We supply learning toys to a large retail chain that reopens our prices every year. It wants a palm-sized coding robot car for children from six, who build a program on the car itself and then watch it drive.

1. Volume: 20,000 a year. It is a middle-priced toy, so cost counts strongly, in parts and in assembly time.
2. At most 80 mm long, 55 mm wide and 50 mm high over everything that sticks out, and at most 140 g.
3. It drives on our printed pad, 1 mm thick with 50 mm squares, and on and off the pad's edge. Each 50 mm move ends within 1 mm. It turns on the spot inside a 95 mm circle.
4. Cruising speed is at least 130 mm/s.
5. It has a colour touch screen of at least 2 inches diagonal. No phone and no radio; lessons and updates come by cable.
6. It notices obstacles ahead, printed lines beneath, and brightness ahead and at both sides. It gives sound, and coloured light signals seen from every side of a table.
7. Rechargeable, 3.7 V, 2 W on average when driving, one hour per charge. It charges by USB-C within 4 hours and must not drive with the cable in.
8. Each side takes a standard construction-brick pin, 4.8 mm thick and 7.8 mm long. A 20 g accessory on it stands still while the car drives. Our front blade has two hooks, each 5 mm wide, 26.4 mm apart and 28.8 mm above the floor.
9. It survives a child's hand leaning on top with 100 N. No wheel comes off under a straight pull of 70 N.
10. It meets EN 71 and EN 62115. Use is indoors, 5 to 35 °C, in ordinary room humidity.
11. The battery can be replaced with a small screwdriver and no soldering.

---

**What the pad and the child ask of it**

I plan for a 123 g car plus a 20 g accessory, 1.40 N in all. The hardest driving job is the pad's edge. With a 13 mm wheel radius, a 1 mm step puts the edge √(13² − 12²) = 5 mm ahead of the axle. An accessory about 30 mm out to one side loads the nearer wheel with 0.60 + 0.196 × 53/45 = 0.83 N. That wheel needs 0.83 N × 5 mm = 4.2 mN·m, and a grip of 5/12 = 0.42.

The hardest structural jobs are the 70 N pull on a wheel and the 100 N hand, which may rest over one wheel.

**Choices that set the layout**

| Question | Chosen | Rejected, and why |
|---|---|---|
| Steering | Two driven wheels at mid-length, a skid at each end | A steered front axle cannot turn on the spot |
| Drive | Stepper with one gear stage, steps counted | Stepper on the wheel itself: 1.2 mN·m against 4.2, and 82/20 = 4.1 mm a step. Geared DC motors: two of about 24 mm in line need 48 mm; even a 55 mm wide car leaves about 38 mm between its wheel wells. They also need encoders |
| Wheel bearing | Hollow fixed axle, still hub | A steel axle fills the place of the brick pin, and a turning hub would spin the accessory |
| Structure | Frame clamped between two shells | With the parts split between two shells, drive and boards can be tested together only late in assembly |

The body is 50 × 70.5 mm. The cell lies mostly ahead of the axle, the motors and speaker behind it. The rear skid touches the floor and the front one stands 1.5 mm clear. With both on the floor, a car straddling the pad's edge would hang its tyres 0.5 mm in the air.

**Getting 50 mm out of a motor step**

Twelve teeth drive eighty at module 0.3, a ratio of 6.67. One full step moves the car π × 26/(20 × 6.67) = 0.61 mm, so 82 steps make 50.2 mm.

| At each wheel | Needed | Available |
|---|---|---|
| Torque | 4.2 mN·m | 1.2 × 6.67 × 0.88 = 7.0 running, 14 holding, both at full current |
| Speed | 130 mm/s | 150 mm/s at 110 rpm |

At steady speed each phase gets 0.0625 A, so a motor turns 2 × 0.0625² × 30 Ω = 0.23 W into heat. That is half the full current and about halves the torque, to 3.5 mN·m, with which a car that cruises onto the pad's edge may lose steps: it needs 4.2 there. So the controller switches to full current when the floor sensors meet the edge, 21 − 5 = 16 mm before the tyres do, and uses it throughout when either wheel runs backwards, as one does in a turn on the spot. The added heat is to be tested, and so is whether the sensors notice a pad as light as the table: it lies 2.6 mm below them, the table 3.6 mm, on either side of their best distance. I estimate a can about 23 K over the air around it, still to be tested. Slots in the floor vent the motors, and the cell bay's wall stands between them and the cell.

The motors lie back to back, with their bushes in slots of the frame. The holding torque pushes on the teeth with 2.4/1.8 = 1.3 N, which the overhang raises to 1.8 N at the front bush. A steel leaf presses each motor home with 4 to 5 N.

**A wheel that a child will pull**

The wheel runs on a 13 mm stub with a 10.8 mm bore, moulded on a 1.5 mm tongue of the frame. A 70 N pull acts 7.6 mm below the deck. On the bare tongue, 14.9 mm wide, that is 532 N·mm/5.6 mm³ = 95 MPa, twice what ABS bears and far more than polycarbonate does. So two cheeks beside each tongue reach behind the lower shell's wheel well and pass the pull to its wall. A ledge in the shell backs the tongue's tip against a squeeze.

The hub snaps in with two legs whose beads catch by 0.5 mm with a square back. Two keys stop it from turning. Its 4.8 mm hole is 7 mm deep and open behind, so the pin's lip can click over the end. The hub's middle rises 1 mm above its flange. On the flange alone, an accessory wider than the wheel's 18.4 mm recess would rub on the turning wheel, which stands 0.6 mm proud of it.

**Screen, lights and senses**

- The 2.3 inch module is 45.8 mm wide and takes almost the whole width. Its driver ledge puts the opening 2.6 mm off centre.
- Ten colour LEDs light twelve segments round the roof. Four of them feed the side segments through light pipes over the display's edges.
- Three infrared pairs and a light sensor sit in a black nose panel, and a photoresistor looks out at each side.
- Four reflective sensors stand 3.6 mm above the paper; their best distance is 3 mm.

**Pieces at 20,000 a year**

This volume pays for moulds. I shape the pieces so that many side openings run out to a parting edge and need no slides.

| Piece | Count | Material | Process |
|---|---|---|---|
| Upper shell, lower shell, sensor panel, display tray | 1 each | ABS | injection moulded |
| Frame | 1 | PC | injection moulded |
| Light guide | 1 | tinted PC | injection moulded |
| Wheel, skid | 2 each | acetal | injection moulded |
| Hub, pinion | 2 each | PA6 | injection moulded |
| Motor retainer | 1 | 301 spring steel | stamped and bent |
| Main, light and floor board | 1 each | FR4 | etched, reflowed |
| Cell pad, display pad | 2 each | foam | die cut |

Bought: 15 mm steppers, O-ring tyres 20 × 2.5, display, 600 mAh protected cell, speaker, sensors, connectors and 1.7 mm thread-forming screws.

**Power and leads**

The estimated 2 W splits into motors 0.65, lights 0.65, screen 0.35 and the rest 0.35. The cell holds 3.7 × 0.6 = 2.2 Wh. Charging runs at 0.25 A. The controller senses the cable and keeps the motors off.

The motors, cell, speaker, floor board and light board have plugged leads. The display's flex and the light lead each lie in one fold, so the top opens like a book. No lead crosses a moving joint.

**Building it and getting back in**

1. Set the nose panel with its sensors into the frame, screw down the main board and solder the sensors.
2. Add motors, retainer, speaker, cell and floor board, and plug them up. The chassis now runs and can be tested.
3. Lower it into the lower shell with its skids.
4. Fill the upper shell, connect its two leads, swing it shut and drive four screws from below.
5. Slide on the wheels and press in the hubs.

To change the cell, the hubs and wheels come off first: the well is only 24 mm wide at the shell's rim and the tyre is 26. Then come four case screws and two floor-board screws.

**Check against the brief**

| Need | Verdict |
|---|---|
| Cost | Not costed: parts, moulds and assembly time must be priced before release |
| 80 × 55 × 50 mm | Met: 71.8 over the switch lever, 50.8 over the hubs, 42.2 |
| 140 g | Met: 123 g |
| Pad's edge | To be tested: torque is enough at full current, which the controller sets there, and short at cruising current; grip and sensing of the edge are open |
| 50 mm within 1 mm | 0.2 mm by step count; slip and tyre size to be tested |
| 95 mm circle | Met: 83 mm |
| 130 mm/s | Met: 150 mm/s |
| 2 inch screen, no radio, cable data | Met: 2.3 inch, USB |
| Senses, sound, lights | Fitted; range and brightness to be tested |
| 3.7 V, 2 W, one hour | 3.7 V met; 1.1 h with a new cell if the 2 W holds, to be tested |
| Charge in 4 h, no driving on the cable | 600/250 = 2.4 h plus the tail, to be tested; motors kept off |
| Brick pin, front blade | Sizes fit and the hub stands still; its raised middle keeps a wide accessory 1 − 0.6 − 0.1 of end play = 0.3 mm off the turning wheel; hold of both to be tested; a blade over about 4 g sits about 1.9 mm low, which is still open |
| 100 N hand | To be tested: with all of it on one tyre, I estimate 51 MPa in the tongue, and its polycarbonate yields at about 60; the screen's glass under a palm, with the foam, tray and light board that carry it, is still to be worked out |
| 70 N wheel pull | To be tested with hubs softened by room air; estimate 90 N |
| EN 71, EN 62115 | To be tested, once the motor cut-off named below is added |
| 5 to 35 °C, room humidity | Not shown: in 35 °C air a can reaches at least 35 + 23 = 58 °C, and the cell's temperature near it must be worked out and measured |
| Battery change | Six screws and a plug, no soldering; the hubs must be levered off first, and whether they survive that is to be tested |

**Weak spots, accepted or still open**

- The car nods 3° onto its front skid when the screen is tapped ahead of the axle. The centre of mass is only about 1.2 mm behind the axle and 21 mm high, so braking above 9.81 × 1.2/21 = 0.56 m/s² does the same. So the controller stops the car gently, over more than 0.15²/(2 × 0.56) = 0.020 m, or 20 mm, whatever the child's program says. A front blade heavier than about 123 × 1.2/35 = 4 g keeps the nose down on its skid, with the hooks about 1.5 × 35/28 = 1.9 mm low. That stays open: the buyer must tell us the blade's weight and floor clearance.
- Levered at one leg, a hub gives way at about half its straight pull. A tyre can be rolled off by hand.
- With all 100 N on one tyre, I estimate 51 MPa at one corner of the tongue, above what ABS bears. The tyre meets its arch after 1 mm, which limits the bending. So the frame is moulded in polycarbonate, which yields at about 60 MPa, a margin of only 60/51 = 1.18. It costs more than ABS and adds 1.5 g, and its screw holes must be tested.
- The roof strip left of the screen is only 0.7 mm wide.
- The gear mesh is open to dust and hair.

The motor current is set in the controller's own program, and no car should ship without that. If the program hangs at full current, a can heats up by about 4 × 23 = 92 K, close to the cell. A cut-off that works without the program isn't in the model yet and must be added.

design.py (build123d, millimetres) builds the pieces and their assembly, and ends with product, the parts list, where each made piece names the folder of its shop programs. Its other words: bodies: what moves as one, the first standing still; joins: how the copies of a body hold; joints: a tree, each at 0 in the pose drawn; holds_by: the pair that keeps a setting, or hand, or load; flexible: thin and springy; stops: copies that meet at the end of a range; couples: gears, screws, belts and cables; rolls: how it runs on the floor; cables: drawn only; order: each copy with the way it comes from, and how far; show: about six seconds of the product at work; along: threaded on before the wire is fixed; yearly: how many are made in a year; spec: the ratings, loads, sizes and flows of such a product; drives: what moves each axis. Part 1 of 2:

FILE: design.py
"""Coding robot car. The nose points to -y, the axle lies along x, +x is the robot's left."""
import math
from functools import cache

from build123d import *


SIDES = (1, -1)
DRAFT, RIB_DRAFT = 1.0, 0.5
LEAN = math.tan(math.radians(DRAFT))
GAP = 0.1  # between mouldings that nest
LEAD_IN = 0.3

# Body
WIDTH, LENGTH, HEIGHT, CORNER_R = 50, 70.5, 40, 4.5
BOTTOM = 2.2
TOP = BOTTOM + HEIGHT
TOP_R, BOTTOM_R = 4, 4
BAND_Z, BAND = 20.6, 1.6
EDGE_R = 0.5  # blend on the band's upper edge, round the wells and in the arches
SEAM = BAND_Z + BAND
UPPER_WALL, ROOF, ROOF_R = 1.5, 1.2, 2.1
LOWER_WALL, WELL_WALL, RIB = 1.8, 1.5, 1.2
CEILING, FLOOR = TOP - ROOF, BOTTOM + LOWER_WALL
LIP, LIP_H, LIP_FROM = 1.0, 1.4, 17  # locating lips of the frame

# Upper shell
SCREEN_X0, SCREEN_X1, SCREEN_L = -15.2, 20.4, 47.4
LIGHT_OUT, LIGHT_IN, LIGHT_SUNK = 1.8, 3.9, 0.2  # light windows, in from the outline
LIGHT_L, LIGHT_GAP = 16.2, 2.6
LIGHT_PITCH = LIGHT_L + LIGHT_GAP
CATCH_X, CATCH_Z, CATCH_W, CATCH_H = 13.2, 28.8, 5.6, 2.0
CATCH_DEPTHS = (0.4, 1.0)
EYE_Y, EYE_Z, EYE_D, EYE_SINK = -26.7, 32.9, 3.3, 0.6  # side openings

# Lower shell and sensor panel
WELL_X, WELL_R = 18.4, 14.3
GROOVE_Y, GROOVE_W, GROOVE_TOP, GROOVE_DEPTH, GROOVE_X = -20.3, 1.6, 12.5, 0.5, 20
WINDOW_X, WINDOW_Y, WINDOW_Z = 21.3, 11.3, 10.4  # where the pinion comes through the well
PANEL_W, PANEL_Z, PANEL_R = 42.4, 11.3, 4
TAB_W, TAB_Z, TAB_R, TAB_FILLET = 10.8, 6.6, 2.8, 1.3
PANEL_BACK, FLANGE, FLANGE_W, FLANGE_TOP = -33.15, 1.0, 38, 12.6
PAIR_PITCH, HOLE_PITCH, HOLE_Z, HOLE_D = 14.7, 4.6, 15.4, 3.2
EMITTER_XS = [k * PAIR_PITCH - HOLE_PITCH / 2 for k in (-1, 0, 1)]
RECEIVER_XS = [x + HOLE_PITCH for x in EMITTER_XS]
SLOT_W, SLOT_H, SLOT_Z = 3.4, 1.3, 11
SLEEVE_D, SLEEVE_END, SLOT_SLEEVE_END = 5.3, -30.4, -29.2

# Wheel joint
AXLE_Z = 13
ARCH_IN, ARCH_OUT, TONGUE_R = 14, 15.3, 7.3
STUB_D, STUB_BORE, STUB_END, SHOULDER = 13, 10.8, 22.4, 0.5
NOTCH_W, NOTCH_DEPTH = 2.0, 1.2
HAUNCH, LEDGE = (1.8, 10.8, 1.9), (1.5, 8, 3.4)  # behind the tongue's root and tip: they bear a hand's squeeze on the wheel
CHEEK_Y, CHEEK_W, CHEEK_END = 6.2, 2.8, 7  # two cheeks of each tongue reach behind the well's wall and bear a pull on the wheel
GUSSET_END = 17  # of the rear gusset, which passes over the hub's leg
MODULE, WHEEL_TEETH, PRESSURE = 0.3, 80, 20
PINION_TEETH, PINION_SHIFT, THINNING = 12, 1 / 3, 0.04
WHEEL_ADDENDUM, DEDENDUM = 1.15, 1.5  # modules; long teeth stay in mesh with the axes 0.2 too far apart
RATIO = WHEEL_TEETH / PINION_TEETH
MOTOR_Y = MODULE * ((WHEEL_TEETH + PINION_TEETH) / 2 + PINION_SHIFT)
WHEEL_CORE = 1.4
WHEEL_X, WHEEL_W, TEETH_W, RIM_D, WHEEL_PLAY = 19, 6, 1.8, 23, 0.2
RECESS_D, RECESS_DEPTH, THRUST_D, THRUST_H = 18.4, 3, 15.2, 0.4
TYRE_BORE, TYRE_CORD, TYRE_AT = 21.2, 2.4, 3.7  # an O-ring 20 x 2.5, stretched by 6% into its groove
HUB_D, HUB_T, HUB_HOLE, HUB_SINK = 17, 2, 4.8, 0.7
HUB_RISE, HUB_RISE_D = 1, 9.6  # the raised middle keeps a wide accessory off the turning wheel
HUB_SLOT_R, HUB_SLOT_W, HUB_SLOT_FROM, HUB_SLOT_TO, HUB_BREAK = 5.2, 1.3, -47, 43, 11
LEG_ANGLE, LEG_L, LEG_T, LEG_ROOT = 41, 10.4, 0.9, 1.3  # degrees that each leg reaches to either side
TUBE_OUT, TUBE_L = 6.4, 4  # behind the hub's hole: the lip of a 4.8 x 7.8 construction-brick pin clicks over its open end
BEAD, BEAD_AT, BEAD_LAND = 0.5, 5.6, 0.6
BEAD_RAMP, BEAD_BACK = 25, 90  # degrees to the axle: the square back holds when the nylon has softened in room air; the hub is levered out one leg at a time
PINION_X, PINION_W = 18, 3

# Drive
CAN_D, CAN_L, CAN_X = 15, 10.5, 15.2
BUSH_D, BUSH_L, SHAFT_D, SHAFT_FLAT, SHAFT_PRESS = 5, 1.4, 1.5, 1.25, 0.015
BLOCK_X, BLOCK_L, BLOCK_W, BLOCK_TOP = 10.2, 5.2, 3.2, 22
PLATE_T, PLATE_W, PLATE_END = 1.3, 10.6, 9.4
POST_END, POST_PITCH, POST_D = 5.2, 8, 4
POSTS = [(0, MOTOR_Y + s * POST_PITCH / 2) for s in SIDES]
RETAINER_FLAT, RETAINER_W, RETAINER_T, RETAINER_CORNER = 23, 13, 0.3, 0.8
TIP_ANGLE, TIP_R, TIP_L = 25, 1.2, 1.5  # the retainer's ends

# Screws and bosses
SCREW_D, HEAD_D, HEAD_H, PILOT_D, CLEAR_D, BOSS_D = 1.7, 3.2, 1.4, 1.35, 2.0, 3.8
LONG_SCREW, SHORT_SCREW, PILOT_DEPTH, TIP_ROOM = 12, 6, 5.5, 0.5
CASE_SCREWS = [(s * x, y) for x, y in ((7.35, -28.5), (8.2, 28.5)) for s in SIDES]
LIGHT_SCREWS = [(s * 14.6, t * 28.5) for t in SIDES for s in SIDES]
MAIN_SCREWS, MAIN_PEGS, PEG_D = [(19.6, -20), (-18.5, 29)], [(-19.6, -20), (19.6, 25)], 1.5
FLOOR_SCREWS = [(s * 13.3, -11.6) for s in SIDES]
TUBE_D, TUBE_BORE, TUBE_SEAT, PILLAR_D = 5.8, 3.7, BAND_Z - RIB, 4.2

# Underside and lower bay
SKID_Y, SKID_D, SKID_HOLE, SKID_GRIP = 28.3, 5, 3, 3.5
SKID_LIFT = 1.5  # of the front skid: the tyres still carry the car when it crosses the edge of a 1 mm pad
SKID_RECESS, SKID_TIE = SKID_D + 2 * GAP, 3  # the floor steps up over the front skid's head, and is tied to the screw tubes beside it
BARB, BARB_L, PRONG_W, PRONG_GAP = 0.35, 1.4, 1.5, 1.3
SKID_SEATS = [(-SKID_Y, BOTTOM + SKID_LIFT), (SKID_Y, BOTTOM)]  # y, z
SPEAKER_Y, SPEAKER_Z, SPEAKER_D, SPEAKER_H = 33.1, 12.6, 13, 2.8  # upright in the tail, where its weight keeps the rear skid down
SPEAKER_WALL = (8.4, 10.4)  # its seat: width, lower end
GRILLE_W, GRILLE_LS, GRILLE_PITCH = 1.2, (4, 8.5, 10, 8.5, 4), 2.3
VENTS, VENT_Y, VENT_L = 11, 22.8, 4.4  # in the floor, behind the motors
FLOOR_BOARD_Z, THIN_BOARD = 5.6, 0.8
FLOOR_BOARD_TOP = FLOOR_BOARD_Z + THIN_BOARD
FLOOR_OUTLINE = [(-16, -24.8), (11.2, -24.8), (11.2, -26.6), (19, -26.6), (19, -16.4), (16, -16.4), (16, -9.4), (11.7, -9.4), (11.7, 5.8), (-11.7, 5.8), (-11.7, -9.4), (-16, -9.4)]
FLOOR_PITCH = 8.4
FLOOR_EYES = [((k - 1.5) * FLOOR_PITCH, -21) for k in range(4)]
FLOOR_EYE = (4, 3, 2)  # Sharp GP2S700HCP, at its best 3 mm from the paper
CELL_W, CELL_L, CELL_T, CELL_Y = 20, 27, 12, -9.4  # the length includes the protection board
CELL_ROOM = 0.5  # all round the cell, for the pouch's tolerance
BAY_W, BAY_L = CELL_W + 2 * CELL_ROOM, CELL_L + 2 * CELL_ROOM
CELL_Z = (FLOOR_BOARD_TOP + BAND_Z - CELL_T) / 2
CELL_PAD, PAD_R = (16, 22, 1.5), 2
RACK_END = HOLE_Z - 1.8  # lower end of the ribs behind the front sensors
TENON, TENON_Y = (4, 1.2), -31.8  # two on the panel, which enter the deck

# Upper bay
MAIN_Z, MAIN_T, MAIN_W, MAIN_L = 24.4, 1.0, 44.6, 66.8
MAIN_TOP = MAIN_Z + MAIN_T
MAIN_BOSS_END = MAIN_TOP - SHORT_SCREW - TIP_ROOM
WAIST = (16.5, 23)  # of the main board, past the arches: x, length
WIRE_SLOT = (6.4, 3.4)
LIGHT_BOARD_Z, LIGHT_BOARD_INSET, LIGHT_OPENING = 35, 2, (29, 42)
LIGHT_BOARD_TOP = LIGHT_BOARD_Z + THIN_BOARD
LED_X, LED_Y, LED_CORNER_X = 21.4, 31.7, 18.4
SIDE_LEDS = [(s * LED_X, t * 1.5 * LIGHT_PITCH - t * 0.7) for s in SIDES for t in SIDES]
END_LEDS = [(k * LED_CORNER_X, s * LED_Y) for s in SIDES for k in (-1, 0, 1)]
LED_ROOM, LED_ROOM_H, GUIDE_SHOULDER = 8, 1.1, 39.3
DISPLAY_W, DISPLAY_L, DISPLAY_T = 45.8, 51, 2.3  # a stock 2.3 inch module; its driver's ledge lies at -x, so the window is off centre
GLASS_X, GLASS_W, GLASS_T = 1.1, 39.8, 1.4  # its cover glass with the touch film
DISPLAY_TOP = CEILING - GLASS_T
DISPLAY_PAD, DISPLAY_PAD_Y = (32, 12, 0.7), 17.5
TRAY_W, TRAY_L, TRAY_T, FORK_W = 39.6, 52.2, 1.0, 6.4
TRAY_TOP = LIGHT_BOARD_TOP + TRAY_T
FLEX_X, FLEX_Y, FLEX_W = -7, 4, 7.5  # where the flex leaves the display's back
FOLD_X, FOLD_RIB = 12, (16, 4)  # where flex and light lead turn back; length and depth of the ribs beside them
USB_Y, USB_W, USB_H, USB_L = 31.1, 8.94, 3.26, 7.35  # USB Type-C receptacle
USB_LEGS = [(s * 4.32, y, slot) for s in SIDES for y, slot in ((-3.105, 1.7), (1.075, 1.4))]
USB_PEGS, USB_PEG_D = [(s * 2.89, -2.605) for s in SIDES], 0.65
CHARGE_X, CHARGE_W = -13.4, 3.6  # the opening for the two charge lights
SWITCH_X, SWITCH_Y, SWITCH_BODY, LEVER, LEVER_Z, THROW = 16.2, 30.6, (8.6, 4.4, 4.4), 2, 2.3, 2
SWITCH_LEGS = [(-4.1, 1.5), (-2, 0.9), (0, 0.9), (2, 0.9), (4.1, 1.5)]  # place, hole
REAR_OPENINGS = [  # x, width, sill, top, corner radius
    (0, USB_W + 0.6, MAIN_TOP - 0.2, MAIN_TOP + USB_H + 0.3, 1.8),
    (SWITCH_X, LEVER + THROW + 0.6, MAIN_TOP + LEVER_Z - LEVER / 2 - 0.3, MAIN_TOP + LEVER_Z + LEVER / 2 + 0.3, 0.5),
    (CHARGE_X, CHARGE_W, MAIN_TOP, MAIN_TOP + 1.4, 0.5)]

# Leads
LEAD, LEAD_PITCH, LEAD_HOLE, LEAD_BEND = 0.5, 2.54, 1.0, 0.8
LEAD_Y, SLOT_LEAD_Y, EYE_LEAD_X, EYE_FACE_X = -28, -26, 20.4, 22.9
SPACER_D, SPACER_H = 4, 5.5
WIRE_D, WIRE_PITCH, BEND_R = 0.6, 1, 2.4
SOCKET_D, SOCKET_H, NOSE_D, NOSE_L, MATED_H = 2.9, 4.25, 1.9, 3.2, 6.3  # JST SH, 1.0 pitch
PLUG_GRIP = 0.02
MOTOR_SOCKETS = [(s * BLOCK_X, 18.7) for s in SIDES]
CELL_SOCKET, FLOOR_SOCKET, SPEAKER_SOCKET = (-14.2, -19.8), (14.2, -19.8), (0, 23.5)  # under the main board; they reach through the deck
LIGHT_LEAD_Y = -14.8
LIGHT_SOCKET, LIGHT_BOARD_SOCKET, FLOOR_BOARD_SOCKET = (-16, LIGHT_LEAD_Y), (-20, LIGHT_LEAD_Y), (13, -21.5)  # their backs; the mouths look toward +x
FLEX_SOCKET = (-4, FLEX_Y)


def plan(inset, z=0):
    """The body's outline, drawn in by inset."""
    with BuildSketch(Plane.XY.offset(z)) as sketch:
        RectangleRounded(WIDTH - 2 * inset, LENGTH - 2 * inset, CORNER_R - inset)
    return sketch.sketch


def discs(points, d, z=0):
    with BuildSketch(Plane.XY.offset(z)) as sketch:
        with Locations(*points):
            Circle(d / 2)
    return sketch.sketch


def patches(points, w, l, z=0, r=0):
    with BuildSketch(Plane.XY.offset(z)) as sketch:
        with Locations(*points):
            RectangleRounded(w, l, r) if r else Rectangle(w, l)
    return sketch.sketch


def paired(x, y):
    return [(x, y), (-x, y)]


def section(points, plane=Plane.XZ):
    with BuildSketch(plane) as sketch:
        with BuildLine():
            Polyline(*points, close=True)
        make_face()
    return sketch.sketch


def gate_shape(plane, at, r, run, slope=LEAN):
    """A round end of radius r about `at`, with sides that run up (or down) by `run` and open by slope."""
    u, v = at
    flare = r + abs(run) * slope
    with BuildSketch(plane) as sketch:
        with BuildLine():
            ThreePointArc((u - r, v), (u, v - math.copysign(r, run)), (u + r, v))
            Polyline((u + r, v), (u + flare, v + run), (u - flare, v + run), (u - r, v))
        make_face()
    return sketch.sketch


def pilots(points, z, depth, d=PILOT_D):
    """Cored holes for thread-forming screws, with a lead-in; a negative depth goes down."""
    r, way = d / 2, math.copysign(1, depth)
    with BuildPart() as pin:
        revolve(section([(0, 0), (r + LEAD_IN, 0), (r + 0.02, way * LEAD_IN), (r + 0.02 - abs(depth) * LEAN * 0.55, depth), (0, depth)]), Axis.Z)
    return [Pos(x, y, z) * pin.part for x, y in points]


def wall_y(z):
    """The upper shell's end wall at height z."""
    return LENGTH / 2 - (z - SEAM) * LEAN


# ---------------------------------------------------------------- upper shell and what it carries

@cache
def upper_skin(sunk=0):
    with BuildPart() as skin:
        extrude(plan(sunk, SEAM), TOP - sunk - SEAM, taper=DRAFT)
        fillet(skin.edges().group_by(Axis.Z)[-1], TOP_R - sunk)
    return skin.part


@cache
def upper_room():
    with BuildPart() as room:
        extrude(plan(UPPER_WALL, SEAM), CEILING - SEAM, taper=DRAFT)
        fillet(room.edges().group_by(Axis.Z)[-1], ROOF_R)
    return room.part


@cache
def upper_notches():
    """The wheel arches and the openings for socket, switch and charge lights, all open to the lower edge."""
    rear = Plane.XZ.offset(-(LENGTH / 2 - 3))
    with BuildPart() as notches:
        with BuildSketch(Plane.YZ.offset(WELL_X)):
            with Locations((0, AXLE_Z)):
                Circle(ARCH_OUT + GAP)
        extrude(amount=WIDTH / 2)
        mirror(about=Plane.YZ)
        for x, w, _, top, r in REAR_OPENINGS:
            with BuildSketch(rear) as opening:
                with Locations((x, SEAM - 1)):
                    Trapezoid(w + 0.3, top - SEAM + 1, 90 - DRAFT, align=(Align.CENTER, Align.MIN))
                fillet(opening.vertices().group_by(Axis.Y)[-1], r)
            extrude(amount=-WIDTH / 2)
    return notches.part


def light_bars(width, z):
    """The twelve bridges between the light segments."""
    with BuildSketch(Plane.XY.offset(z)) as bars:
        with Locations(*[(s * WIDTH / 2, (k - 1.5) * LIGHT_PITCH) for s in SIDES for k in range(4)]):
            Rectangle(2 * LIGHT_IN + 1, width)
        with Locations(*[(s * LIGHT_PITCH / 2, t * LENGTH / 2) for s in SIDES for t in SIDES]):
            Rectangle(width, 2 * LIGHT_IN + 1)
    return bars.sketch


@cache
def catches():
    """Two blind pockets in the front wall, deeper at the top, where an accessory hooks in."""
    face = Plane.XZ.offset(wall_y(CATCH_Z)).shift_origin((CATCH_X, -wall_y(CATCH_Z), CATCH_Z))
    low, high = CATCH_DEPTHS
    with BuildPart() as pocket:
        with BuildSketch(face.offset(-high)):
            RectangleRounded(CATCH_W, CATCH_H, 0.2)
        extrude(amount=high - LEAD_IN)
        split(bisect_by=Plane(face.offset(-(low + high) / 2).origin, z_dir=(0, -CATCH_H, high - low)), keep=Keep.TOP)
        for out, grow in ((-LEAD_IN, 0), (LEAD_IN, 2 * LEAD_IN)):
            with BuildSketch(face.offset(out)):
                RectangleRounded(CATCH_W + 2 * grow, CATCH_H + 2 * grow, 0.2 + grow)
        loft()
        mirror(about=Plane.YZ)
    return pocket.part


@cache
def eye_holes():
    face, r = WIDTH / 2 - (EYE_Z - SEAM) * LEAN, EYE_D / 2
    with BuildPart() as holes:
        profile = [(face - 2, 0), (face - 2, r), (face - EYE_SINK, r), (face + EYE_SINK, r + 2 * EYE_SINK), (face + EYE_SINK, 0)]
        revolve(section(profile, Plane((0, EYE_Y, EYE_Z))), Axis((0, EYE_Y, EYE_Z), (1, 0, 0)))
        mirror(about=Plane.YZ)
    return holes.part


def light_pilots():
    return pilots(LIGHT_SCREWS, LIGHT_BOARD_TOP, SHORT_SCREW - THIN_BOARD + TIP_ROOM)


def make_upper_shell():
    with BuildPart() as shell:
        add(upper_skin())
        add(upper_room(), mode=Mode.SUBTRACT)
        add(upper_notches(), mode=Mode.SUBTRACT)
        extrude(patches([((SCREEN_X0 + SCREEN_X1) / 2, 0)], SCREEN_X1 - SCREEN_X0, SCREEN_L, TOP, 0.5), -ROOF, mode=Mode.SUBTRACT)
        fillet(shell.edges(Select.LAST).group_by(Axis.Z)[-1], LEAD_IN)
        with BuildSketch(Plane.XY.offset(TOP)):
            add(plan(LIGHT_OUT))
            add(plan(LIGHT_IN), mode=Mode.SUBTRACT)
            add(light_bars(LIGHT_GAP, 0), mode=Mode.SUBTRACT)
        extrude(amount=-TOP_R, mode=Mode.SUBTRACT)
        add(catches(), mode=Mode.SUBTRACT)
        add(eye_holes(), mode=Mode.SUBTRACT)
        # Pillars for the case screws, bosses for the light board, stops round the display
        extrude(discs(CASE_SCREWS, PILLAR_D, CEILING), MAIN_TOP - CEILING, taper=RIB_DRAFT)
        add(pilots(CASE_SCREWS, MAIN_TOP, CEILING - MAIN_TOP - ROOF), mode=Mode.SUBTRACT)
        extrude(discs(LIGHT_SCREWS, BOSS_D, CEILING), LIGHT_BOARD_TOP - CEILING, taper=RIB_DRAFT)
        add(light_pilots(), mode=Mode.SUBTRACT)
        stop_x, stop_y = GLASS_X - GLASS_W / 2 - GAP - LIP / 2, DISPLAY_L / 2 + GAP + LIP / 2
        extrude(patches([(stop_x, s * LIGHT_PITCH) for s in SIDES], LIP, 5, CEILING), 2 * GAP - GLASS_T, taper=3)
        extrude(patches([(s * 18.8, t * stop_y) for s in SIDES for t in SIDES], 2.4, LIP, CEILING), -2, taper=3)
    return shell.part


@cache
def guide_rooms():
    """Room under the light guide for each LED, and for the display's long edges"""
    ends = [(x - math.copysign(LED_ROOM / 4, x) * bool(x), y) for x, y in END_LEDS]
    with BuildPart() as rooms:
        extrude(patches(SIDE_LEDS, 6, LED_ROOM / 2, LIGHT_BOARD_TOP), LED_ROOM_H)
        extrude(patches(ends, LED_ROOM, 6, LIGHT_BOARD_TOP), LED_ROOM_H)
        extrude(patches([(0, 0)], WIDTH, DISPLAY_L + 4 * GAP, LIGHT_BOARD_TOP), DISPLAY_TOP + GAP / 2 - LIGHT_BOARD_TOP, taper=RIB_DRAFT)
    return rooms.part


def make_light_guide():
    """One ring with twelve teeth that fill the windows; its ends stand on the light board.
    Its sides are light pipes over the display's edges: a 45 degree face above each side LED turns the light into them"""
    crest = 1.5 * LIGHT_PITCH - LIGHT_GAP / 2 - 1.5 * GAP
    foot = crest + CEILING - GUIDE_SHOULDER
    with BuildPart() as pipes:
        extrude(section([(-foot, GUIDE_SHOULDER), (foot, GUIDE_SHOULDER), (crest, CEILING), (-crest, CEILING)], Plane.YZ), WIDTH / 2, both=True)
        add(Pos(0, 0, -GAP / 2) * upper_room(), mode=Mode.INTERSECT)
    with BuildPart() as bridges:
        extrude(light_bars(LIGHT_GAP + 3 * GAP, GUIDE_SHOULDER), TOP_R)
        add(pipes.part, mode=Mode.SUBTRACT)
    with BuildPart() as guide:
        extrude(plan(LIGHT_OUT + GAP / 2, LIGHT_BOARD_TOP), TOP - LIGHT_BOARD_TOP, taper=RIB_DRAFT)
        extrude(plan(LIGHT_IN - GAP / 2, LIGHT_BOARD_TOP), TOP - LIGHT_BOARD_TOP, taper=-RIB_DRAFT, mode=Mode.SUBTRACT)
        add(upper_skin(LIGHT_SUNK), mode=Mode.INTERSECT)
        add(bridges.part, mode=Mode.SUBTRACT)
        add(guide_rooms(), mode=Mode.SUBTRACT)
    return guide.part


def make_display_tray():
    """Carries the display on two foam pads. The flex comes through an open notch; ribs keep its fold and the light lead's in their lanes"""
    lanes = [(FLEX_Y, FLEX_W + 2), (LIGHT_LEAD_Y, 4 * WIRE_PITCH)]
    with BuildPart() as tray:
        with BuildSketch(Plane.XY.offset(LIGHT_BOARD_TOP)):
            RectangleRounded(TRAY_W, TRAY_L, 1)
            with Locations(*[(x, math.copysign(TRAY_L / 2, y)) for x, y in LIGHT_SCREWS]):
                RectangleRounded(FORK_W, 7, 0.5)
            with Locations(*[(x, y + math.copysign(2, y)) for x, y in LIGHT_SCREWS]):
                SlotCenterToCenter(4, BOSS_D + 2 * GAP, rotation=90, mode=Mode.SUBTRACT)
            with Locations((FLEX_X + 2, FLEX_Y)):
                RectangleRounded(TRAY_W, FLEX_W + 2, 1, align=(Align.MAX, Align.CENTER), mode=Mode.SUBTRACT)
        extrude(amount=TRAY_T)
        extrude(patches([(s * (TRAY_W / 2 - LIP), t * DISPLAY_PAD_Y) for s in SIDES for t in SIDES], LIP, DISPLAY_PAD[1], TRAY_TOP), DISPLAY_PAD[2] / 3)
        ribs = [(FOLD_X + 1 - FOLD_RIB[0] / 2, y + s * (w + RIB) / 2) for y, w in lanes for s in SIDES]
        extrude(patches(ribs, FOLD_RIB[0], RIB, LIGHT_BOARD_TOP), -FOLD_RIB[1], taper=RIB_DRAFT)
    return tray.part


def make_pad(w, l, t):
    with BuildPart() as pad:
        extrude(patches([(0, 0)], w, l, r=PAD_R), t)
    return pad.part


def make_display_pad():
    return make_pad(*DISPLAY_PAD)


def make_cell_pad():
    return make_pad(*CELL_PAD)


# ---------------------------------------------------------------- lower shell and sensor panel

@cache
def tub(inset):
    """The lower body without its wells, drawn in by inset."""
    with BuildPart() as body:
        extrude(plan(inset, BAND_Z), BOTTOM + inset - BAND_Z, taper=DRAFT)
        fillet(body.edges().group_by(Axis.Z)[0], BOTTOM_R - inset)
    return body.part


@cache
def wells(grow):
    with BuildPart() as well:
        extrude(gate_shape(Plane.YZ.offset(WIDTH / 4), (0, AXLE_Z), WELL_R + grow, -AXLE_Z), WIDTH / 2, dir=(1, 0, 0))
        split(bisect_by=Plane((WELL_X - grow, 0, BAND_Z), z_dir=(1, 0, -LEAN)), keep=Keep.TOP)
        mirror(about=Plane.YZ)
    return well.part


@cache
def lower_skin():
    """The outside of the lower shell, with all that is sunk into it from below."""
    with BuildPart() as grooves:
        extrude(gate_shape(Plane.YZ.offset(GROOVE_X), (GROOVE_Y, GROOVE_TOP - GROOVE_W / 2), GROOVE_W / 2 - 0.05, -GROOVE_TOP, LEAN * 0.6), WIDTH / 4, dir=(1, 0, 0))
        mirror(about=Plane.YZ)
        add(tub(GROOVE_DEPTH), mode=Mode.SUBTRACT)
    with BuildPart() as skin:
        add(tub(0))
        add(wells(0), mode=Mode.SUBTRACT)
        fillet([e for e in skin.edges(Select.NEW) if e.center().Z < BAND_Z - GAP], EDGE_R)
        add(grooves.part, mode=Mode.SUBTRACT)
        # Screw wells and the raised seat of the front skid
        extrude(discs(CASE_SCREWS, TUBE_BORE, TUBE_SEAT), BOTTOM - TUBE_SEAT, taper=-RIB_DRAFT, mode=Mode.SUBTRACT)
        extrude(discs([(0, -SKID_Y)], SKID_RECESS, BOTTOM), SKID_LIFT, mode=Mode.SUBTRACT)
    return skin.part


def panel_outline(grow, y):
    half, tab, top = PANEL_W / 2 + grow, TAB_W / 2 + grow, BAND_Z + grow
    low, end = PANEL_Z - grow, TAB_Z - grow
    right = [(half, top), (half - (top - low) * LEAN, low), (tab, low), (tab - (low - end) * LEAN, end)]
    with BuildSketch(Plane.XZ.offset(-y)) as outline:
        with BuildLine():
            Polyline(*right, *[(-x, z) for x, z in right[::-1]], close=True)
        make_face()
        for (x, z), r in zip(right[1:], (PANEL_R + grow, TAB_FILLET - grow, TAB_R + grow)):
            fillet([v for v in outline.vertices() if math.dist((abs(v.X), v.Y), (x, z)) < 0.01], r)
    return outline.sketch


@cache
def grille():
    """Slots in the rear wall, in front of the speaker"""
    with BuildPart() as slots:
        with BuildSketch(Plane.XZ.offset(-SPEAKER_Y)):
            for k, length in enumerate(GRILLE_LS, -(len(GRILLE_LS) // 2)):
                with Locations((k * GRILLE_PITCH, SPEAKER_Z)):
                    SlotOverall(length, GRILLE_W, rotation=90)
        extrude(amount=-3)
    return slots.part


def make_lower_shell():
    with BuildPart() as room:
        add(tub(LOWER_WALL))
        add(wells(WELL_WALL), mode=Mode.SUBTRACT)
        # Screw tubes, two with a stop for the panel; bosses for the skids, the front one on a step of the floor; rails under the floor board, room for the retainer's screws
        extrude(discs(CASE_SCREWS, TUBE_D, BAND_Z), BOTTOM - BAND_Z, taper=-RIB_DRAFT, mode=Mode.SUBTRACT)
        extrude(patches([(x, PANEL_BACK + FLANGE + 1) for x, y in CASE_SCREWS if y < 0], RIB, 2, BOTTOM), FLANGE_TOP - BOTTOM, taper=RIB_DRAFT, mode=Mode.SUBTRACT)
        for y, seat in SKID_SEATS:
            extrude(discs([(0, y)], SKID_D, seat), SKID_GRIP, mode=Mode.SUBTRACT)
        with BuildSketch(Plane.XY.offset(BOTTOM)), Locations((0, -SKID_Y)):
            Circle(SKID_RECESS / 2 + RIB)
            Rectangle(2 * CASE_SCREWS[0][0], SKID_TIE)
        extrude(amount=SKID_LIFT + LOWER_WALL, taper=DRAFT, mode=Mode.SUBTRACT)
        extrude(patches(paired(FLOOR_PITCH, CELL_Y), RIB, BAY_L, FLOOR), FLOOR_BOARD_Z - GAP - FLOOR, mode=Mode.SUBTRACT)
        extrude(discs(POSTS, HEAD_D + 1, FLOOR), POST_END - RETAINER_T - HEAD_H - 2 * GAP - FLOOR)
    with BuildPart() as openings:
        extrude(gate_shape(Plane.YZ.offset(CAN_X), (0, AXLE_Z), TONGUE_R + GAP, BAND_Z - AXLE_Z), WHEEL_X - CAN_X, dir=(1, 0, 0))
        extrude(patches([((CAN_X + WINDOW_X) / 2, WINDOW_Y + 3)], WINDOW_X - CAN_X, 6, WINDOW_Z), BAND_Z - WINDOW_Z, taper=-RIB_DRAFT)
        mirror(about=Plane.YZ)
        extrude(panel_outline(GAP, PANEL_BACK + FLANGE / 2), 4, dir=(0, -1, 0))
    with BuildPart() as shell:
        add(lower_skin())
        add(room.part, mode=Mode.SUBTRACT)
        add(openings.part, mode=Mode.SUBTRACT)
        extrude(patches(paired(WELL_X - WELL_WALL - LEDGE[0] / 2, 0), *LEDGE[:2], FLOOR), LEDGE[2], taper=RIB_DRAFT)
        # Holes in the bottom
        extrude(discs(CASE_SCREWS, CLEAR_D, TUBE_SEAT), RIB, mode=Mode.SUBTRACT)
        for y, seat in SKID_SEATS:
            extrude(discs([(0, y)], SKID_HOLE, seat), SKID_GRIP, taper=-RIB_DRAFT, mode=Mode.SUBTRACT)
        extrude(patches(FLOOR_EYES, FLOOR_EYE[0] + 1.2, FLOOR_EYE[1] + 1.2, BOTTOM, 0.5), LOWER_WALL, mode=Mode.SUBTRACT)
        with BuildSketch(Plane.XY.offset(BOTTOM)):
            with Locations((0, VENT_Y)), GridLocations(GRILLE_PITCH, 0, VENTS, 1):
                SlotOverall(VENT_L, GRILLE_W, rotation=90)
        extrude(amount=LOWER_WALL, mode=Mode.SUBTRACT)
        add(grille(), mode=Mode.SUBTRACT)
    return shell.part


@cache
def panel_bores():
    """Six bores for the infrared pairs, and a blind one behind the slot in the tab."""
    r, face, slot_end = HOLE_D / 2, -LENGTH / 2 + (BAND_Z - HOLE_Z) * LEAN, PANEL_BACK - 0.4
    with BuildPart() as bore:
        profile = [(0, face - 0.2), (r + 0.35, face - 0.2), (r, face + 0.15), (r, SLEEVE_END - 0.15), (r + 0.15, SLEEVE_END), (0, SLEEVE_END)]
        revolve(section(profile, Plane.XY), Axis.Y)
    with BuildPart() as bores:
        with Locations(*[(x, 0, HOLE_Z) for x in EMITTER_XS + RECEIVER_XS]):
            add(bore.part)
        with BuildSketch(Plane.XZ.offset(-slot_end)):
            with Locations((0, SLOT_Z)):
                Circle(r)
        extrude(amount=slot_end - SLOT_SLEEVE_END)
        with BuildSketch(Plane.XZ.offset(-slot_end)):
            with Locations((0, SLOT_Z)):
                SlotOverall(SLOT_W, SLOT_H)
        extrude(amount=3)
        mouth = -LENGTH / 2 + (BAND_Z - SLOT_Z) * LEAN
        for y, grow in ((mouth + 0.2, 0), (mouth - 0.2, 0.8)):
            with BuildSketch(Plane.XZ.offset(-y)):
                with Locations((0, SLOT_Z)):
                    SlotOverall(SLOT_W + grow, SLOT_H + grow)
        loft()
    return bores.part


def make_sensor_panel():
    holes = [(x, HOLE_Z) for x in EMITTER_XS + RECEIVER_XS]
    back = Plane.XZ.offset(-PANEL_BACK)
    with BuildPart() as panel:
        extrude(panel_outline(0, PANEL_BACK), 3, dir=(0, -1, 0))
        add(tub(0), mode=Mode.INTERSECT)
        with BuildSketch(back):  # flange behind the shell's wall
            with Locations((0, FLANGE_TOP)):
                Rectangle(FLANGE_W, FLANGE_TOP - PANEL_Z + FLANGE, align=(Align.CENTER, Align.MAX))
                Rectangle(TAB_W + 2 * FLANGE, FLANGE_TOP - TAB_Z - TAB_R / 2, align=(Align.CENTER, Align.MAX))
        extrude(amount=-FLANGE)
        for points, end in ((holes, SLEEVE_END), ([(0, SLOT_Z)], SLOT_SLEEVE_END)):
            for point in points:  # sleeves keep each emitter's light from its receiver
                with BuildSketch(back):
                    with Locations(point):
                        Circle(SLEEVE_D / 2)
                extrude(amount=PANEL_BACK - end, taper=DRAFT)
        add(panel_bores(), mode=Mode.SUBTRACT)
        # Two brackets with tenons, which hold the panel in the deck
        reach = TENON_Y + TENON[1] / 2 - PANEL_BACK
        extrude(patches(paired(PAIR_PITCH, PANEL_BACK + reach / 2), TENON[0], reach, BAND_Z), -RIB)
        extrude(patches(paired(PAIR_PITCH, TENON_Y), *TENON, BAND_Z), BAND, taper=5)
    return panel.part


def make_skid():
    """A domed button with two barbed prongs that snap over the shell's boss"""
    stem, crest, catch = (SKID_HOLE - GAP) / 2, SKID_HOLE / 2 + BARB, SKID_GRIP + 2 * GAP
    with BuildPart() as prongs:
        revolve(section([(0, 0), (stem, 0), (stem, catch), (crest, catch), (crest, catch + 0.2), (stem - 0.2, catch + BARB_L), (0, catch + BARB_L)]), Axis.Z)
        extrude(patches([(0, 0)], SKID_D, PRONG_W), catch + BARB_L, mode=Mode.INTERSECT)
        extrude(gate_shape(Plane.XZ, (0, PRONG_GAP / 2), PRONG_GAP / 2, catch + BARB_L), PRONG_W, both=True, mode=Mode.SUBTRACT)
    with BuildPart() as skid:
        extrude(discs([(0, 0)], SKID_D), -BOTTOM)
        fillet(skid.edges().group_by(Axis.Z)[0], 1.6)
        add(prongs.part)
    return skid.part


# ---------------------------------------------------------------- frame and drive

AXLE = Axis((0, 0, AXLE_Z), (1, 0, 0))
AXLE_PLANE = Plane.XY.offset(AXLE_Z)


@cache
def arch_room():
    """The room under the left arch."""
    edge, back = WIDTH / 2 - 2 * LEAD_IN, ARCH_IN - 0.06
    with BuildPart() as room:
        with BuildSketch(AXLE_PLANE) as profile:
            Polygon((WELL_X, 0), (WIDTH, 0), (WIDTH, ARCH_IN + 1), (edge + 1, ARCH_IN + 0.5), (edge, ARCH_IN), (WELL_X, back), align=None)
            fillet(profile.vertices().group_by(Axis.X)[0].sort_by(Axis.Y)[-1], EDGE_R)
        revolve(axis=AXLE)
    return room.part


@cache
def stub_bore():
    r = STUB_BORE / 2
    with BuildPart() as bore:
        revolve(section([(CAN_X + 1, 0), (CAN_X + 1, r - 0.01), (STUB_END - 0.2, r + 0.05), (STUB_END, r + 0.25), (STUB_END, 0)], AXLE_PLANE), AXLE)
    return bore.part


def tongue_back():
    """The drafted inner face of the tongue that carries the stub axle; the hub's beads catch behind it."""
    return Plane((WELL_X - WELL_WALL, 0, BAND_Z), z_dir=(1, 0, LEAN * 0.55))


POST_ENDS = [(POSTS, POST_END), (FLOOR_SCREWS, FLOOR_BOARD_TOP)]


@cache
def post_cores():
    """The posts for retainer and floor board are hollow from above, down to their pilot holes"""
    with BuildPart() as cores:
        for points, end in POST_ENDS:
            extrude(discs(points, CLEAR_D - 0.2, end + PILOT_DEPTH), SEAM - end - PILOT_DEPTH, taper=-DRAFT)
    return cores.part


def front_leads():
    """Where the front sensors' leads come through deck and main board."""
    half = LEAD_PITCH / 2
    return [(x + s * half, LEAD_Y) for x in EMITTER_XS + RECEIVER_XS for s in SIDES] + paired(half, SLOT_LEAD_Y)


@cache
def lead_funnels():
    """They gather the leads and hold them under their holes in the main board"""
    with BuildPart() as funnels:
        for x, y in front_leads():
            top, mouth = LEAD_HOLE / 2, LEAD_HOLE
            funnel = [(y - mouth, BAND_Z), (y + mouth, BAND_Z), (y + top, SEAM), (y - top, SEAM)]
            extrude(section(funnel, Plane.YZ.offset(x)), LEAD_HOLE / 2, both=True)
    return funnels.part


@cache
def cell_bay():
    """Four walls round the cell, closed below by the floor board, with a notch for the cell's lead"""
    with BuildPart() as bay:
        extrude(patches([(0, CELL_Y)], BAY_W + 2 * RIB, BAY_L + 2 * RIB, BAND_Z, RIB + CELL_ROOM), FLOOR_BOARD_TOP - BAND_Z, taper=RIB_DRAFT)
        extrude(patches([(0, CELL_Y)], BAY_W, BAY_L, BAND_Z, CELL_ROOM), FLOOR_BOARD_TOP - BAND_Z, taper=-RIB_DRAFT, mode=Mode.SUBTRACT)
        notch = gate_shape(Plane.YZ.offset(-BAY_W / 2), (CELL_SOCKET[1], CELL_Z + 1.5), 2 * WIRE_PITCH, -CELL_Z)
        extrude(notch, 2 * RIB, both=True, mode=Mode.SUBTRACT)
    return bay.part


@cache
def sensor_rack():
    """A rib stands behind each front lamp, between its leads, and takes a push from outside; pointed ends lead the lamps in"""
    front, back, half = SLEEVE_END + 1 + GAP, CELL_Y - BAY_L / 2 - RIB + 2 * GAP, LIP / 2
    with BuildPart() as rib:
        extrude(patches([(0, (front + back) / 2)], LIP, back - front, BAND_Z), RACK_END - BAND_Z, taper=RIB_DRAFT)
        tip = rib.edges().group_by(Axis.Z)[0]
        chamfer([*tip.filter_by(Axis.Y), tip.sort_by(Axis.Y)[0]], half / 2)
    with BuildPart() as rack:
        with Locations(*[(x, 0) for x in EMITTER_XS + RECEIVER_XS]):
            add(rib.part)
        inner, outer = BAY_W / 2 - LIP, RECEIVER_XS[-1] + LIP
        extrude(patches(paired((inner + outer) / 2, back - half + GAP), outer - inner, LIP, BAND_Z), RACK_END + LIP - BAND_Z, taper=RIB_DRAFT)
    return rack.part


def main_pilots():
    return pilots(MAIN_SCREWS, MAIN_Z, MAIN_BOSS_END - MAIN_Z)


def make_frame():
    """The black band is the rim of this deck, which carries arches, stub axles, motors, cell, sensors, speaker and boards."""
    back, r = WELL_X - WELL_WALL, STUB_D / 2
    with BuildPart() as arch:
        with BuildSketch(Plane.YZ.offset(back)):
            with Locations((0, AXLE_Z)):
                Circle(ARCH_OUT)
        extrude(amount=WIDTH / 2 - back)
        fillet(arch.edges().sort_by(Axis.X)[-1], LEAD_IN)
        split(bisect_by=Plane.XY.offset(SEAM - EDGE_R), keep=Keep.TOP)
        split(bisect_by=Plane((back, 0, SEAM - EDGE_R), z_dir=(1, 0, -LEAN)), keep=Keep.TOP)
        mirror(about=Plane.YZ)
    with BuildPart() as webs:
        extrude(patches([(back, s * (CHEEK_Y + TONGUE_R + GAP) / 2) for s in SIDES], 2 * LIP, TONGUE_R - CHEEK_Y - GAP, BAND_Z), -BAND_Z + CHEEK_END, taper=RIB_DRAFT)
        extrude(gate_shape(Plane.YZ.offset(CAN_X), (0, AXLE_Z), TONGUE_R - GAP, BAND_Z - AXLE_Z, 0), WELL_X - CAN_X, dir=(1, 0, 0), mode=Mode.INTERSECT)
    with BuildPart() as axle:
        extrude(gate_shape(Plane.YZ.offset(back), (0, AXLE_Z), TONGUE_R, BAND_Z - AXLE_Z), WELL_WALL, dir=(1, 0, 0))
        split(bisect_by=tongue_back(), keep=Keep.TOP)
        extrude(patches([(back + GAP - HAUNCH[0] / 2, 0)], *HAUNCH[:2], BAND_Z), -HAUNCH[2], taper=DRAFT)
        # Cheeks, joined to the tongue by webs, and gussets to the cell's bay
        inner, outer, wall = CAN_X + GAP / 2, back - GAP, BAY_W / 2 + RIB / 2
        extrude(patches([((inner + outer) / 2, s * (CHEEK_Y + CHEEK_W / 2)) for s in SIDES], outer - inner, CHEEK_W, BAND_Z), CHEEK_END - BAND_Z, taper=DRAFT)
        chamfer([e for e in axle.edges().filter_by(Axis.Y) if abs(e.center().Z - CHEEK_END) < 0.01 and e.center().X > (inner + outer) / 2], 2 * LEAD_IN)
        add(webs.part)
        extrude(patches([((wall + outer - GAP) / 2, -CHEEK_Y - GAP - RIB / 2)], outer - GAP - wall, RIB, BAND_Z), CHEEK_END + 1 - BAND_Z, taper=DRAFT)
        extrude(patches([((wall + back) / 2 + GAP, CELL_Y + (BAY_L + RIB) / 2 - 2 * GAP)], back - wall + 2 * GAP, RIB, BAND_Z), GUSSET_END - BAND_Z, taper=RIB_DRAFT)
        collar = WELL_X + SHOULDER
        revolve(section([(WELL_X, 0), (WELL_X, TONGUE_R - GAP), (collar, TONGUE_R - GAP), (collar, r + 0.01), (STUB_END - 0.2, r - 0.02), (STUB_END, r - 0.2), (STUB_END, 0)], AXLE_PLANE), AXLE)
        add(stub_bore(), mode=Mode.SUBTRACT)
        with Locations((STUB_END, 0, AXLE_Z)):
            Box(2 * NOTCH_DEPTH, NOTCH_W, 2 * STUB_D, mode=Mode.SUBTRACT)
        mirror(about=Plane.YZ)
    with BuildPart() as plates:  # each motor lies with its two bushes in these slots
        xs = (CAN_X + GAP / 2 + PLATE_T / 2, CAN_X - CAN_L - GAP / 2 - PLATE_T / 2)
        extrude(patches([(s * x, MOTOR_Y) for s in SIDES for x in xs], PLATE_T, PLATE_W, BAND_Z), PLATE_END - BAND_Z, taper=RIB_DRAFT)
        extrude(gate_shape(Plane.YZ, (MOTOR_Y, AXLE_Z), BUSH_D / 2 + 0.02, -AXLE_Z / 2, 0.12), WIDTH / 2, both=True, mode=Mode.SUBTRACT)
    with BuildPart() as lips:
        for wall, z, h in ((UPPER_WALL, SEAM, LIP_H), (LOWER_WALL, BAND_Z, -LIP_H)):
            extrude(plan(wall + GAP, z), h, taper=5)
            extrude(plan(wall + 2 * GAP + LIP, z), h, mode=Mode.SUBTRACT)
        Box(2 * WIDTH, 2 * LIP_FROM, 2 * TOP, mode=Mode.SUBTRACT)
        with Locations((0, -LENGTH / 2, BAND_Z)):
            Box(WIDTH, 2 * CORNER_R, 2 * LIP_H, align=(Align.CENTER, Align.CENTER, Align.MAX), mode=Mode.SUBTRACT)
    with BuildPart() as peg:  # longer than the sensors' leads, so that it finds the board first
        seat, pin, top = PEG_D / 2 + 0.5, (PEG_D - GAP) / 2, MAIN_TOP + 2
        revolve(section([(0, SEAM), (seat + 0.05, SEAM), (seat, MAIN_Z), (pin, MAIN_Z), (pin - 0.03, top - 2 * LEAD_IN), (pin - LEAD_IN, top), (0, top)]), Axis.Z)
    with BuildPart() as frame:
        extrude(plan(0, BAND_Z), BAND)
        fillet(frame.edges().group_by(Axis.Z)[-1], EDGE_R)
        add(arch.part)
        add([arch_room(), arch_room().mirror(Plane.YZ)], mode=Mode.SUBTRACT)
        add([axle.part, plates.part, lips.part, cell_bay(), sensor_rack()])
        # Stops for the panel's upper edge; posts, the front one tied to the cell's bay; the speaker's seat with two stops
        extrude(patches(paired(PAIR_PITCH / 2, PANEL_BACK + GAP + RIB / 2), 4.4, RIB, BAND_Z), -LIP_H, taper=5)
        extrude(patches([(0, CELL_Y + BAY_L / 2 + 2.2)], RIB, 3.2, BAND_Z), CHEEK_END - BAND_Z, taper=RIB_DRAFT)
        for points, end in POST_ENDS:
            extrude(discs(points, POST_D, BAND_Z), end - BAND_Z, taper=RIB_DRAFT)
            add(pilots(points, end, PILOT_DEPTH), mode=Mode.SUBTRACT)
        add(post_cores(), mode=Mode.SUBTRACT)
        seat = SPEAKER_Y - SPEAKER_H + (BAND_Z - SPEAKER_Z) * LEAN / 2
        extrude(patches([(0, seat - RIB / 2)], SPEAKER_WALL[0], RIB, BAND_Z), SPEAKER_WALL[1] - BAND_Z, taper=RIB_DRAFT)
        extrude(patches(paired(SPEAKER_D / 4, seat + 0.2), LIP, 2.4, BAND_Z), SPEAKER_Z + SPEAKER_D / 2 - 0.3 - BAND_Z, taper=DRAFT)
        # Seats and pegs of the main board, and tabs that close the rear openings from below
        extrude(discs(CASE_SCREWS, PILLAR_D, SEAM), MAIN_Z - SEAM, taper=DRAFT)
        extrude(discs(CASE_SCREWS, CLEAR_D, BAND_Z), MAIN_Z - BAND_Z, taper=-DRAFT, mode=Mode.SUBTRACT)
        extrude(discs(MAIN_SCREWS, BOSS_D, SEAM), MAIN_Z - SEAM, taper=DRAFT)
        extrude(discs(MAIN_SCREWS, BOSS_D, BAND_Z), MAIN_BOSS_END - BAND_Z, taper=DRAFT)
        add(main_pilots(), mode=Mode.SUBTRACT)
        with Locations(*MAIN_PEGS):
            add(peg.part)
        for x, w, sill, _, _ in REAR_OPENINGS:
            extrude(patches([(x, LENGTH / 2 - 0.85)], w, 1.7, SEAM - EDGE_R), sill - SEAM + EDGE_R, taper=DRAFT)
        # Ways for the terminal blocks, the sockets under the main board, the panel's tenons and the sensors' leads
        with BuildSketch(Plane.XY.offset(BAND_Z)):
            add(patches(paired(BLOCK_X, MOTOR_Y), BLOCK_L + 2 * GAP, BLOCK_W + 2 * GAP))
            for place, ways in ((CELL_SOCKET, 3), (FLOOR_SOCKET, 6)):
                add(patches([place], SOCKET_D + 0.8, ways + 2.8, r=0.5))
            add(patches([SPEAKER_SOCKET], 4.8, SOCKET_D + 0.8, r=0.5))
            add(patches(paired(PAIR_PITCH, TENON_Y), TENON[0] + GAP, TENON[1] + GAP))
        extrude(amount=BAND, mode=Mode.SUBTRACT)
        add(lead_funnels(), mode=Mode.SUBTRACT)
    return frame.part

def make_retainer():
    """A steel leaf; its upturned ends press both motors into their slots with about 4 N each, and are drawn unloaded.
    z = 0 is its underside"""
    a = math.radians(TIP_ANGLE)
    half, tip = RETAINER_FLAT / 2, TIP_L * Vector(math.cos(a), math.sin(a))
    with BuildPart() as retainer:
        with BuildSketch(Plane.XZ):
            with BuildLine():
                ends = []
                for z, r in ((0, TIP_R + RETAINER_T), (RETAINER_T, TIP_R)):
                    Line((0, z), (half, z))
                    bend = JernArc((half, z), (1, 0), r, TIP_ANGLE)
                    ends.append(Line(bend @ 1, bend @ 1 + tip) @ 1)
                Line(*ends)
                Line((0, 0), (0, RETAINER_T))
            make_face()
            mirror(about=Plane.YZ)
        extrude(amount=RETAINER_W / 2, both=True)
        fillet(retainer.edges().filter_by(lambda e: abs(e.length - RETAINER_T) < 0.01 and abs(e.center().X) > half + 1), RETAINER_CORNER)
        extrude(discs([(x, y - MOTOR_Y) for x, y in POSTS], CLEAR_D), RETAINER_T, mode=Mode.SUBTRACT)
    return retainer.part


def polar(r, degrees):
    return (r * math.cos(math.radians(degrees)), r * math.sin(math.radians(degrees)))


def gear(teeth, shift, addendum, phase):
    """An involute spur gear's outline; the first tooth stands `phase` pitches from +x."""
    pitch, alpha = MODULE * teeth / 2, math.radians(PRESSURE)
    base, root, tip = pitch * math.cos(alpha), pitch + MODULE * (shift - DEDENDUM), pitch + MODULE * (shift + addendum)
    thick = MODULE * (math.pi / 2 + 2 * shift * math.tan(alpha)) - THINNING

    def half(r):
        roll = math.acos(min(base / r, 1))
        return math.degrees(thick / (2 * pitch) + math.tan(alpha) - alpha - math.tan(roll) + roll)

    foot, step = max(base, root), 360 / teeth
    radii = (foot, (foot + tip) / 2, tip)
    with BuildSketch() as outline:
        with BuildLine():
            for k in range(teeth):
                at = (k + phase) * step
                for s in SIDES:
                    ThreePointArc(*[polar(r, at + s * half(r)) for r in radii])
                    if foot > root:
                        Line(polar(root, at + s * half(foot)), polar(foot, at + s * half(foot)))
                Line(polar(tip, at - half(tip)), polar(tip, at + half(tip)))
                Line(polar(root, at + half(foot)), polar(root, at + step - half(foot)))
        make_face()
    return outline.sketch


def make_wheel():
    """Gear and tyre seat in one; z = 0 is the inboard face."""
    bore, recess, step = (STUB_D + WHEEL_PLAY) / 2, RECESS_D / 2, WHEEL_W - RECESS_DEPTH
    with BuildPart() as wheel:
        Cylinder(RIM_D / 2, WHEEL_W, align=(Align.CENTER, Align.CENTER, Align.MIN))
        fillet(wheel.edges().group_by(Axis.Z)[-1], 0.4)
        with Locations((0, 0, TYRE_AT)):
            Torus((TYRE_BORE + TYRE_CORD) / 2, TYRE_CORD / 2, mode=Mode.SUBTRACT)
        extrude(gear(WHEEL_TEETH, 0, WHEEL_ADDENDUM, 0.5), TEETH_W, dir=(0, 0, 1))
        revolve(section([(0, 0), (bore + LEAD_IN, 0), (bore, LEAD_IN), (bore, step), (THRUST_D / 2, step), (THRUST_D / 2 + GAP, step - THRUST_H),
                         (recess - 0.05, step - THRUST_H), (recess, WHEEL_W), (0, WHEEL_W)]), Axis.Z, mode=Mode.SUBTRACT)
        revolve(section([(bore + 1.3, 0), (bore + 1.4, WHEEL_CORE), (recess + 0.5, WHEEL_CORE), (recess + 0.8, 0)]), Axis.Z, mode=Mode.SUBTRACT)  # cored from behind
    return wheel.part


def shaft_section(grow, z=0):
    with BuildSketch(Plane.XY.offset(z)) as shape:
        Circle((SHAFT_D + grow) / 2)
        with Locations((0, SHAFT_FLAT - SHAFT_D / 2 + grow / 2)):
            Rectangle(2 * SHAFT_D, SHAFT_D, align=(Align.CENTER, Align.MIN), mode=Mode.SUBTRACT)
    return shape.sketch


def make_pinion():
    """The flat carries the torque; the flat's shoulder and the wall of the well's window keep it on the shaft."""
    r = SHAFT_D / 2
    with BuildPart() as pinion:
        extrude(gear(PINION_TEETH, PINION_SHIFT, 1, 0), PINION_W, dir=(0, 0, 1))
        extrude(shaft_section(-SHAFT_PRESS), PINION_W, mode=Mode.SUBTRACT)
        revolve(section([(0, 0), (r + 0.2, 0), (0, r + 0.2)]), Axis.Z, mode=Mode.SUBTRACT)
    return pinion.part


def sectors(r0, r1, a0, a1, z=0):
    """Two ring sectors, opposite each other."""
    with BuildSketch(Plane.XY.offset(z)) as shape:
        for turn in (0, 180):
            angles = (a0 + turn, (a0 + a1) / 2 + turn, a1 + turn)
            with BuildLine():
                for r in (r0, r1):
                    ThreePointArc(*[polar(r, a) for a in angles])
                for a in angles[::2]:
                    Line(polar(r0, a), polar(r1, a))
            make_face()
    return shape.sketch


def hub_slots(z):
    return sectors(HUB_SLOT_R, HUB_SLOT_R + HUB_SLOT_W, HUB_SLOT_FROM, HUB_SLOT_TO, z)


def make_hub():
    """Snaps into the stub axle and keeps the wheel on; z = 0 is the back of the flange."""
    root, bore = HUB_SLOT_R, STUB_BORE / 2
    back, ramp = (1 / math.tan(math.radians(a)) for a in (BEAD_BACK, BEAD_RAMP))
    crest, foot = BEAD_AT + BEAD * back, 2 * BEAD
    # The bead has the bore's curve, set out by BEAD, and the leg's edges are radial: so it bends no more at its edges than in its middle
    with BuildPart() as bead:
        revolve(section([(bore - foot, foot * back - crest), (bore, -crest), (bore, -crest - BEAD_LAND), (bore - foot, -crest - BEAD_LAND - foot * ramp)]), Axis.Z)
    with BuildPart() as legs:
        revolve(section([(root, 0), (bore - GAP, -crest), (root - 0.1, -LEG_L + 0.3), (root - 0.35, -LEG_L), (root - LEG_T, -LEG_L), (root - LEG_ROOT, 0)]), Axis.Z)
        with Locations((BEAD, 0, 0)):
            add(bead.part)
        extrude(section([(0, 0), polar(HUB_D, -LEG_ANGLE), polar(HUB_D, LEG_ANGLE)], Plane.XY), LEG_L, dir=(0, 0, -1), taper=0.6, mode=Mode.INTERSECT)
        mirror(about=Plane.YZ)
    with BuildPart() as hub:
        Cylinder(HUB_D / 2, HUB_T, align=(Align.CENTER, Align.CENTER, Align.MIN))
        fillet(hub.edges().group_by(Axis.Z)[-1], 0.4)
        extrude(discs([(0, 0)], TUBE_OUT + 0.1), -TUBE_L, taper=RIB_DRAFT)
        # Each slot breaks out through the rim and leaves a spring arm, with a pad that takes the wheel's outward thrust
        extrude(hub_slots(0), HUB_T, dir=(0, 0, 1), mode=Mode.SUBTRACT)
        extrude(sectors(root + HUB_SLOT_W / 2, HUB_D, HUB_SLOT_FROM, HUB_SLOT_FROM + HUB_BREAK), HUB_T, dir=(0, 0, 1), mode=Mode.SUBTRACT)
        fillet([e for e in hub.edges().group_by(Axis.Z)[-1].filter_by(GeomType.CIRCLE) if root - GAP < e.radius < root + HUB_SLOT_W + GAP], 2 * GAP)
        # The raised middle, and the pin's hole through it
        extrude(discs([(0, 0)], HUB_RISE_D, HUB_T), HUB_RISE, taper=DRAFT)
        fillet(hub.edges().group_by(Axis.Z)[-1], LEAD_IN)
        hole, top = HUB_HOLE / 2, HUB_T + HUB_RISE
        revolve(section([(0, top), (hole + HUB_SINK, top), (hole + 0.06, top - HUB_SINK), (hole, -TUBE_L), (0, -TUBE_L)]), Axis.Z, mode=Mode.SUBTRACT)
        extrude(sectors(STUB_D / 2 + 0.4, HUB_D / 2, HUB_SLOT_FROM + HUB_BREAK, HUB_SLOT_FROM + 2 * HUB_BREAK), 0.3, dir=(0, 0, -1))
        add(legs.part)
        # Keys in the stub's notches
        extrude(patches([(0, s * (STUB_D + STUB_BORE) / 4) for s in SIDES], NOTCH_W - GAP, 1), 0.2 - NOTCH_DEPTH, taper=3)
    return hub.part


# ---------------------------------------------------------------- bare boards

def lead_holes():
    """Where the optical sensors' leads come through the main board."""
    return front_leads() + [p for s in SIDES for p in paired(EYE_LEAD_X, EYE_Y + s * LEAD_PITCH / 2)]


def main_outline():
    with BuildSketch() as outline:
        Rectangle(MAIN_W, MAIN_L)
        fillet(outline.vertices(), 2)
        add(patches(paired(WAIST[0] + 10, 0), 20, WAIST[1], r=1), mode=Mode.SUBTRACT)
        add(patches(paired(BLOCK_X, MOTOR_Y), *WIRE_SLOT, r=1), mode=Mode.SUBTRACT)
    return outline.sketch


def make_main_board():
    with BuildPart() as board:
        with BuildSketch():
            add(main_outline())
            add(discs(CASE_SCREWS + MAIN_SCREWS, CLEAR_D), mode=Mode.SUBTRACT)
            add(discs(lead_holes(), LEAD_HOLE), mode=Mode.SUBTRACT)
            for x, hole in SWITCH_LEGS:
                add(discs([(SWITCH_X + x, SWITCH_Y)], hole), mode=Mode.SUBTRACT)
            add(discs(MAIN_PEGS, PEG_D), mode=Mode.SUBTRACT)
            add(discs([(x, USB_Y + y) for x, y in USB_PEGS], USB_PEG_D), mode=Mode.SUBTRACT)
            for x, y, slot in USB_LEGS:
                with Locations((x, USB_Y + y)):
                    SlotOverall(slot, 0.6, rotation=90, mode=Mode.SUBTRACT)
        extrude(amount=MAIN_T)
    return board.part


def light_outline():
    with BuildSketch() as outline:
        add(plan(LIGHT_BOARD_INSET))
        RectangleRounded(*LIGHT_OPENING, 2, mode=Mode.SUBTRACT)
        add(discs(CASE_SCREWS, PILLAR_D + 0.3), mode=Mode.SUBTRACT)
    return outline.sketch


def make_light_board():
    with BuildPart() as board:
        with BuildSketch():
            add(light_outline())
            add(discs(LIGHT_SCREWS, CLEAR_D), mode=Mode.SUBTRACT)
        extrude(amount=THIN_BOARD)
    return board.part


def floor_outline():
    with BuildSketch() as outline:
        with BuildLine():
            Polyline(*FLOOR_OUTLINE, close=True)
        make_face()
        fillet(outline.vertices(), 0.8)
    return outline.sketch


def make_floor_board():
    with BuildPart() as board:
        with BuildSketch():
            add(floor_outline())
            add(discs(FLOOR_SCREWS, CLEAR_D), mode=Mode.SUBTRACT)
        extrude(amount=THIN_BOARD, dir=(0, 0, 1))
    return board.part


# ---------------------------------------------------------------- bought parts

MAGNET_D, MAGNET_L = 6, 8


def make_motor_stator():
    """z = 0 is the can's front face; the terminal block points to +y."""
    with BuildPart() as stator:
        extrude(discs([(0, 0)], CAN_D), -CAN_L)
        chamfer(stator.edges().filter_by(GeomType.CIRCLE), LEAD_IN)
        extrude(discs([(0, 0)], BUSH_D, BUSH_L), -CAN_L - 2 * BUSH_L)
        with Locations((0, BLOCK_TOP - AXLE_Z, BLOCK_X - CAN_X)):
            Box(BLOCK_W, 3, BLOCK_L, align=(Align.CENTER, Align.MAX, Align.CENTER))
        with Locations((0, 0, -CAN_L / 2)):
            Cylinder(MAGNET_D / 2 + 0.2, MAGNET_L + 2 * GAP, mode=Mode.SUBTRACT)
            Cylinder(SHAFT_D / 2 + 0.02, 2 * CAN_L, mode=Mode.SUBTRACT)
    return stator.part


def make_motor_rotor():
    seat = PINION_X - CAN_X
    with BuildPart() as rotor:
        extrude(discs([(0, 0)], SHAFT_D, 0.2 - CAN_L - BUSH_L), CAN_L + BUSH_L - 0.2 + seat + PINION_W)
        extrude(patches([(0, SHAFT_FLAT)], 2 * SHAFT_D, SHAFT_D, seat), PINION_W, mode=Mode.SUBTRACT)
        with Locations((0, 0, -CAN_L / 2)):
            Cylinder(MAGNET_D / 2, MAGNET_L)
    return rotor.part


def make_tyre():
    with BuildPart() as tyre:
        Torus((TYRE_BORE + TYRE_CORD) / 2, TYRE_CORD / 2)
    return tyre.part


def make_screw(length):
    r, head, tip = SCREW_D / 2, HEAD_D / 2, 0.8 * SCREW_D
    with BuildPart() as screw:
        revolve(section([(0, -length), (0.15, -length), (r, tip - length), (r, 0), (head, 0), (head, 0.8), (head - 0.5, HEAD_H), (0, HEAD_H)]), Axis.Z)
        with Locations((0, 0, HEAD_H)):
            Box(1.7, 0.4, 1.6, mode=Mode.SUBTRACT)
            Box(0.4, 1.7, 1.6, mode=Mode.SUBTRACT)
    return screw.part
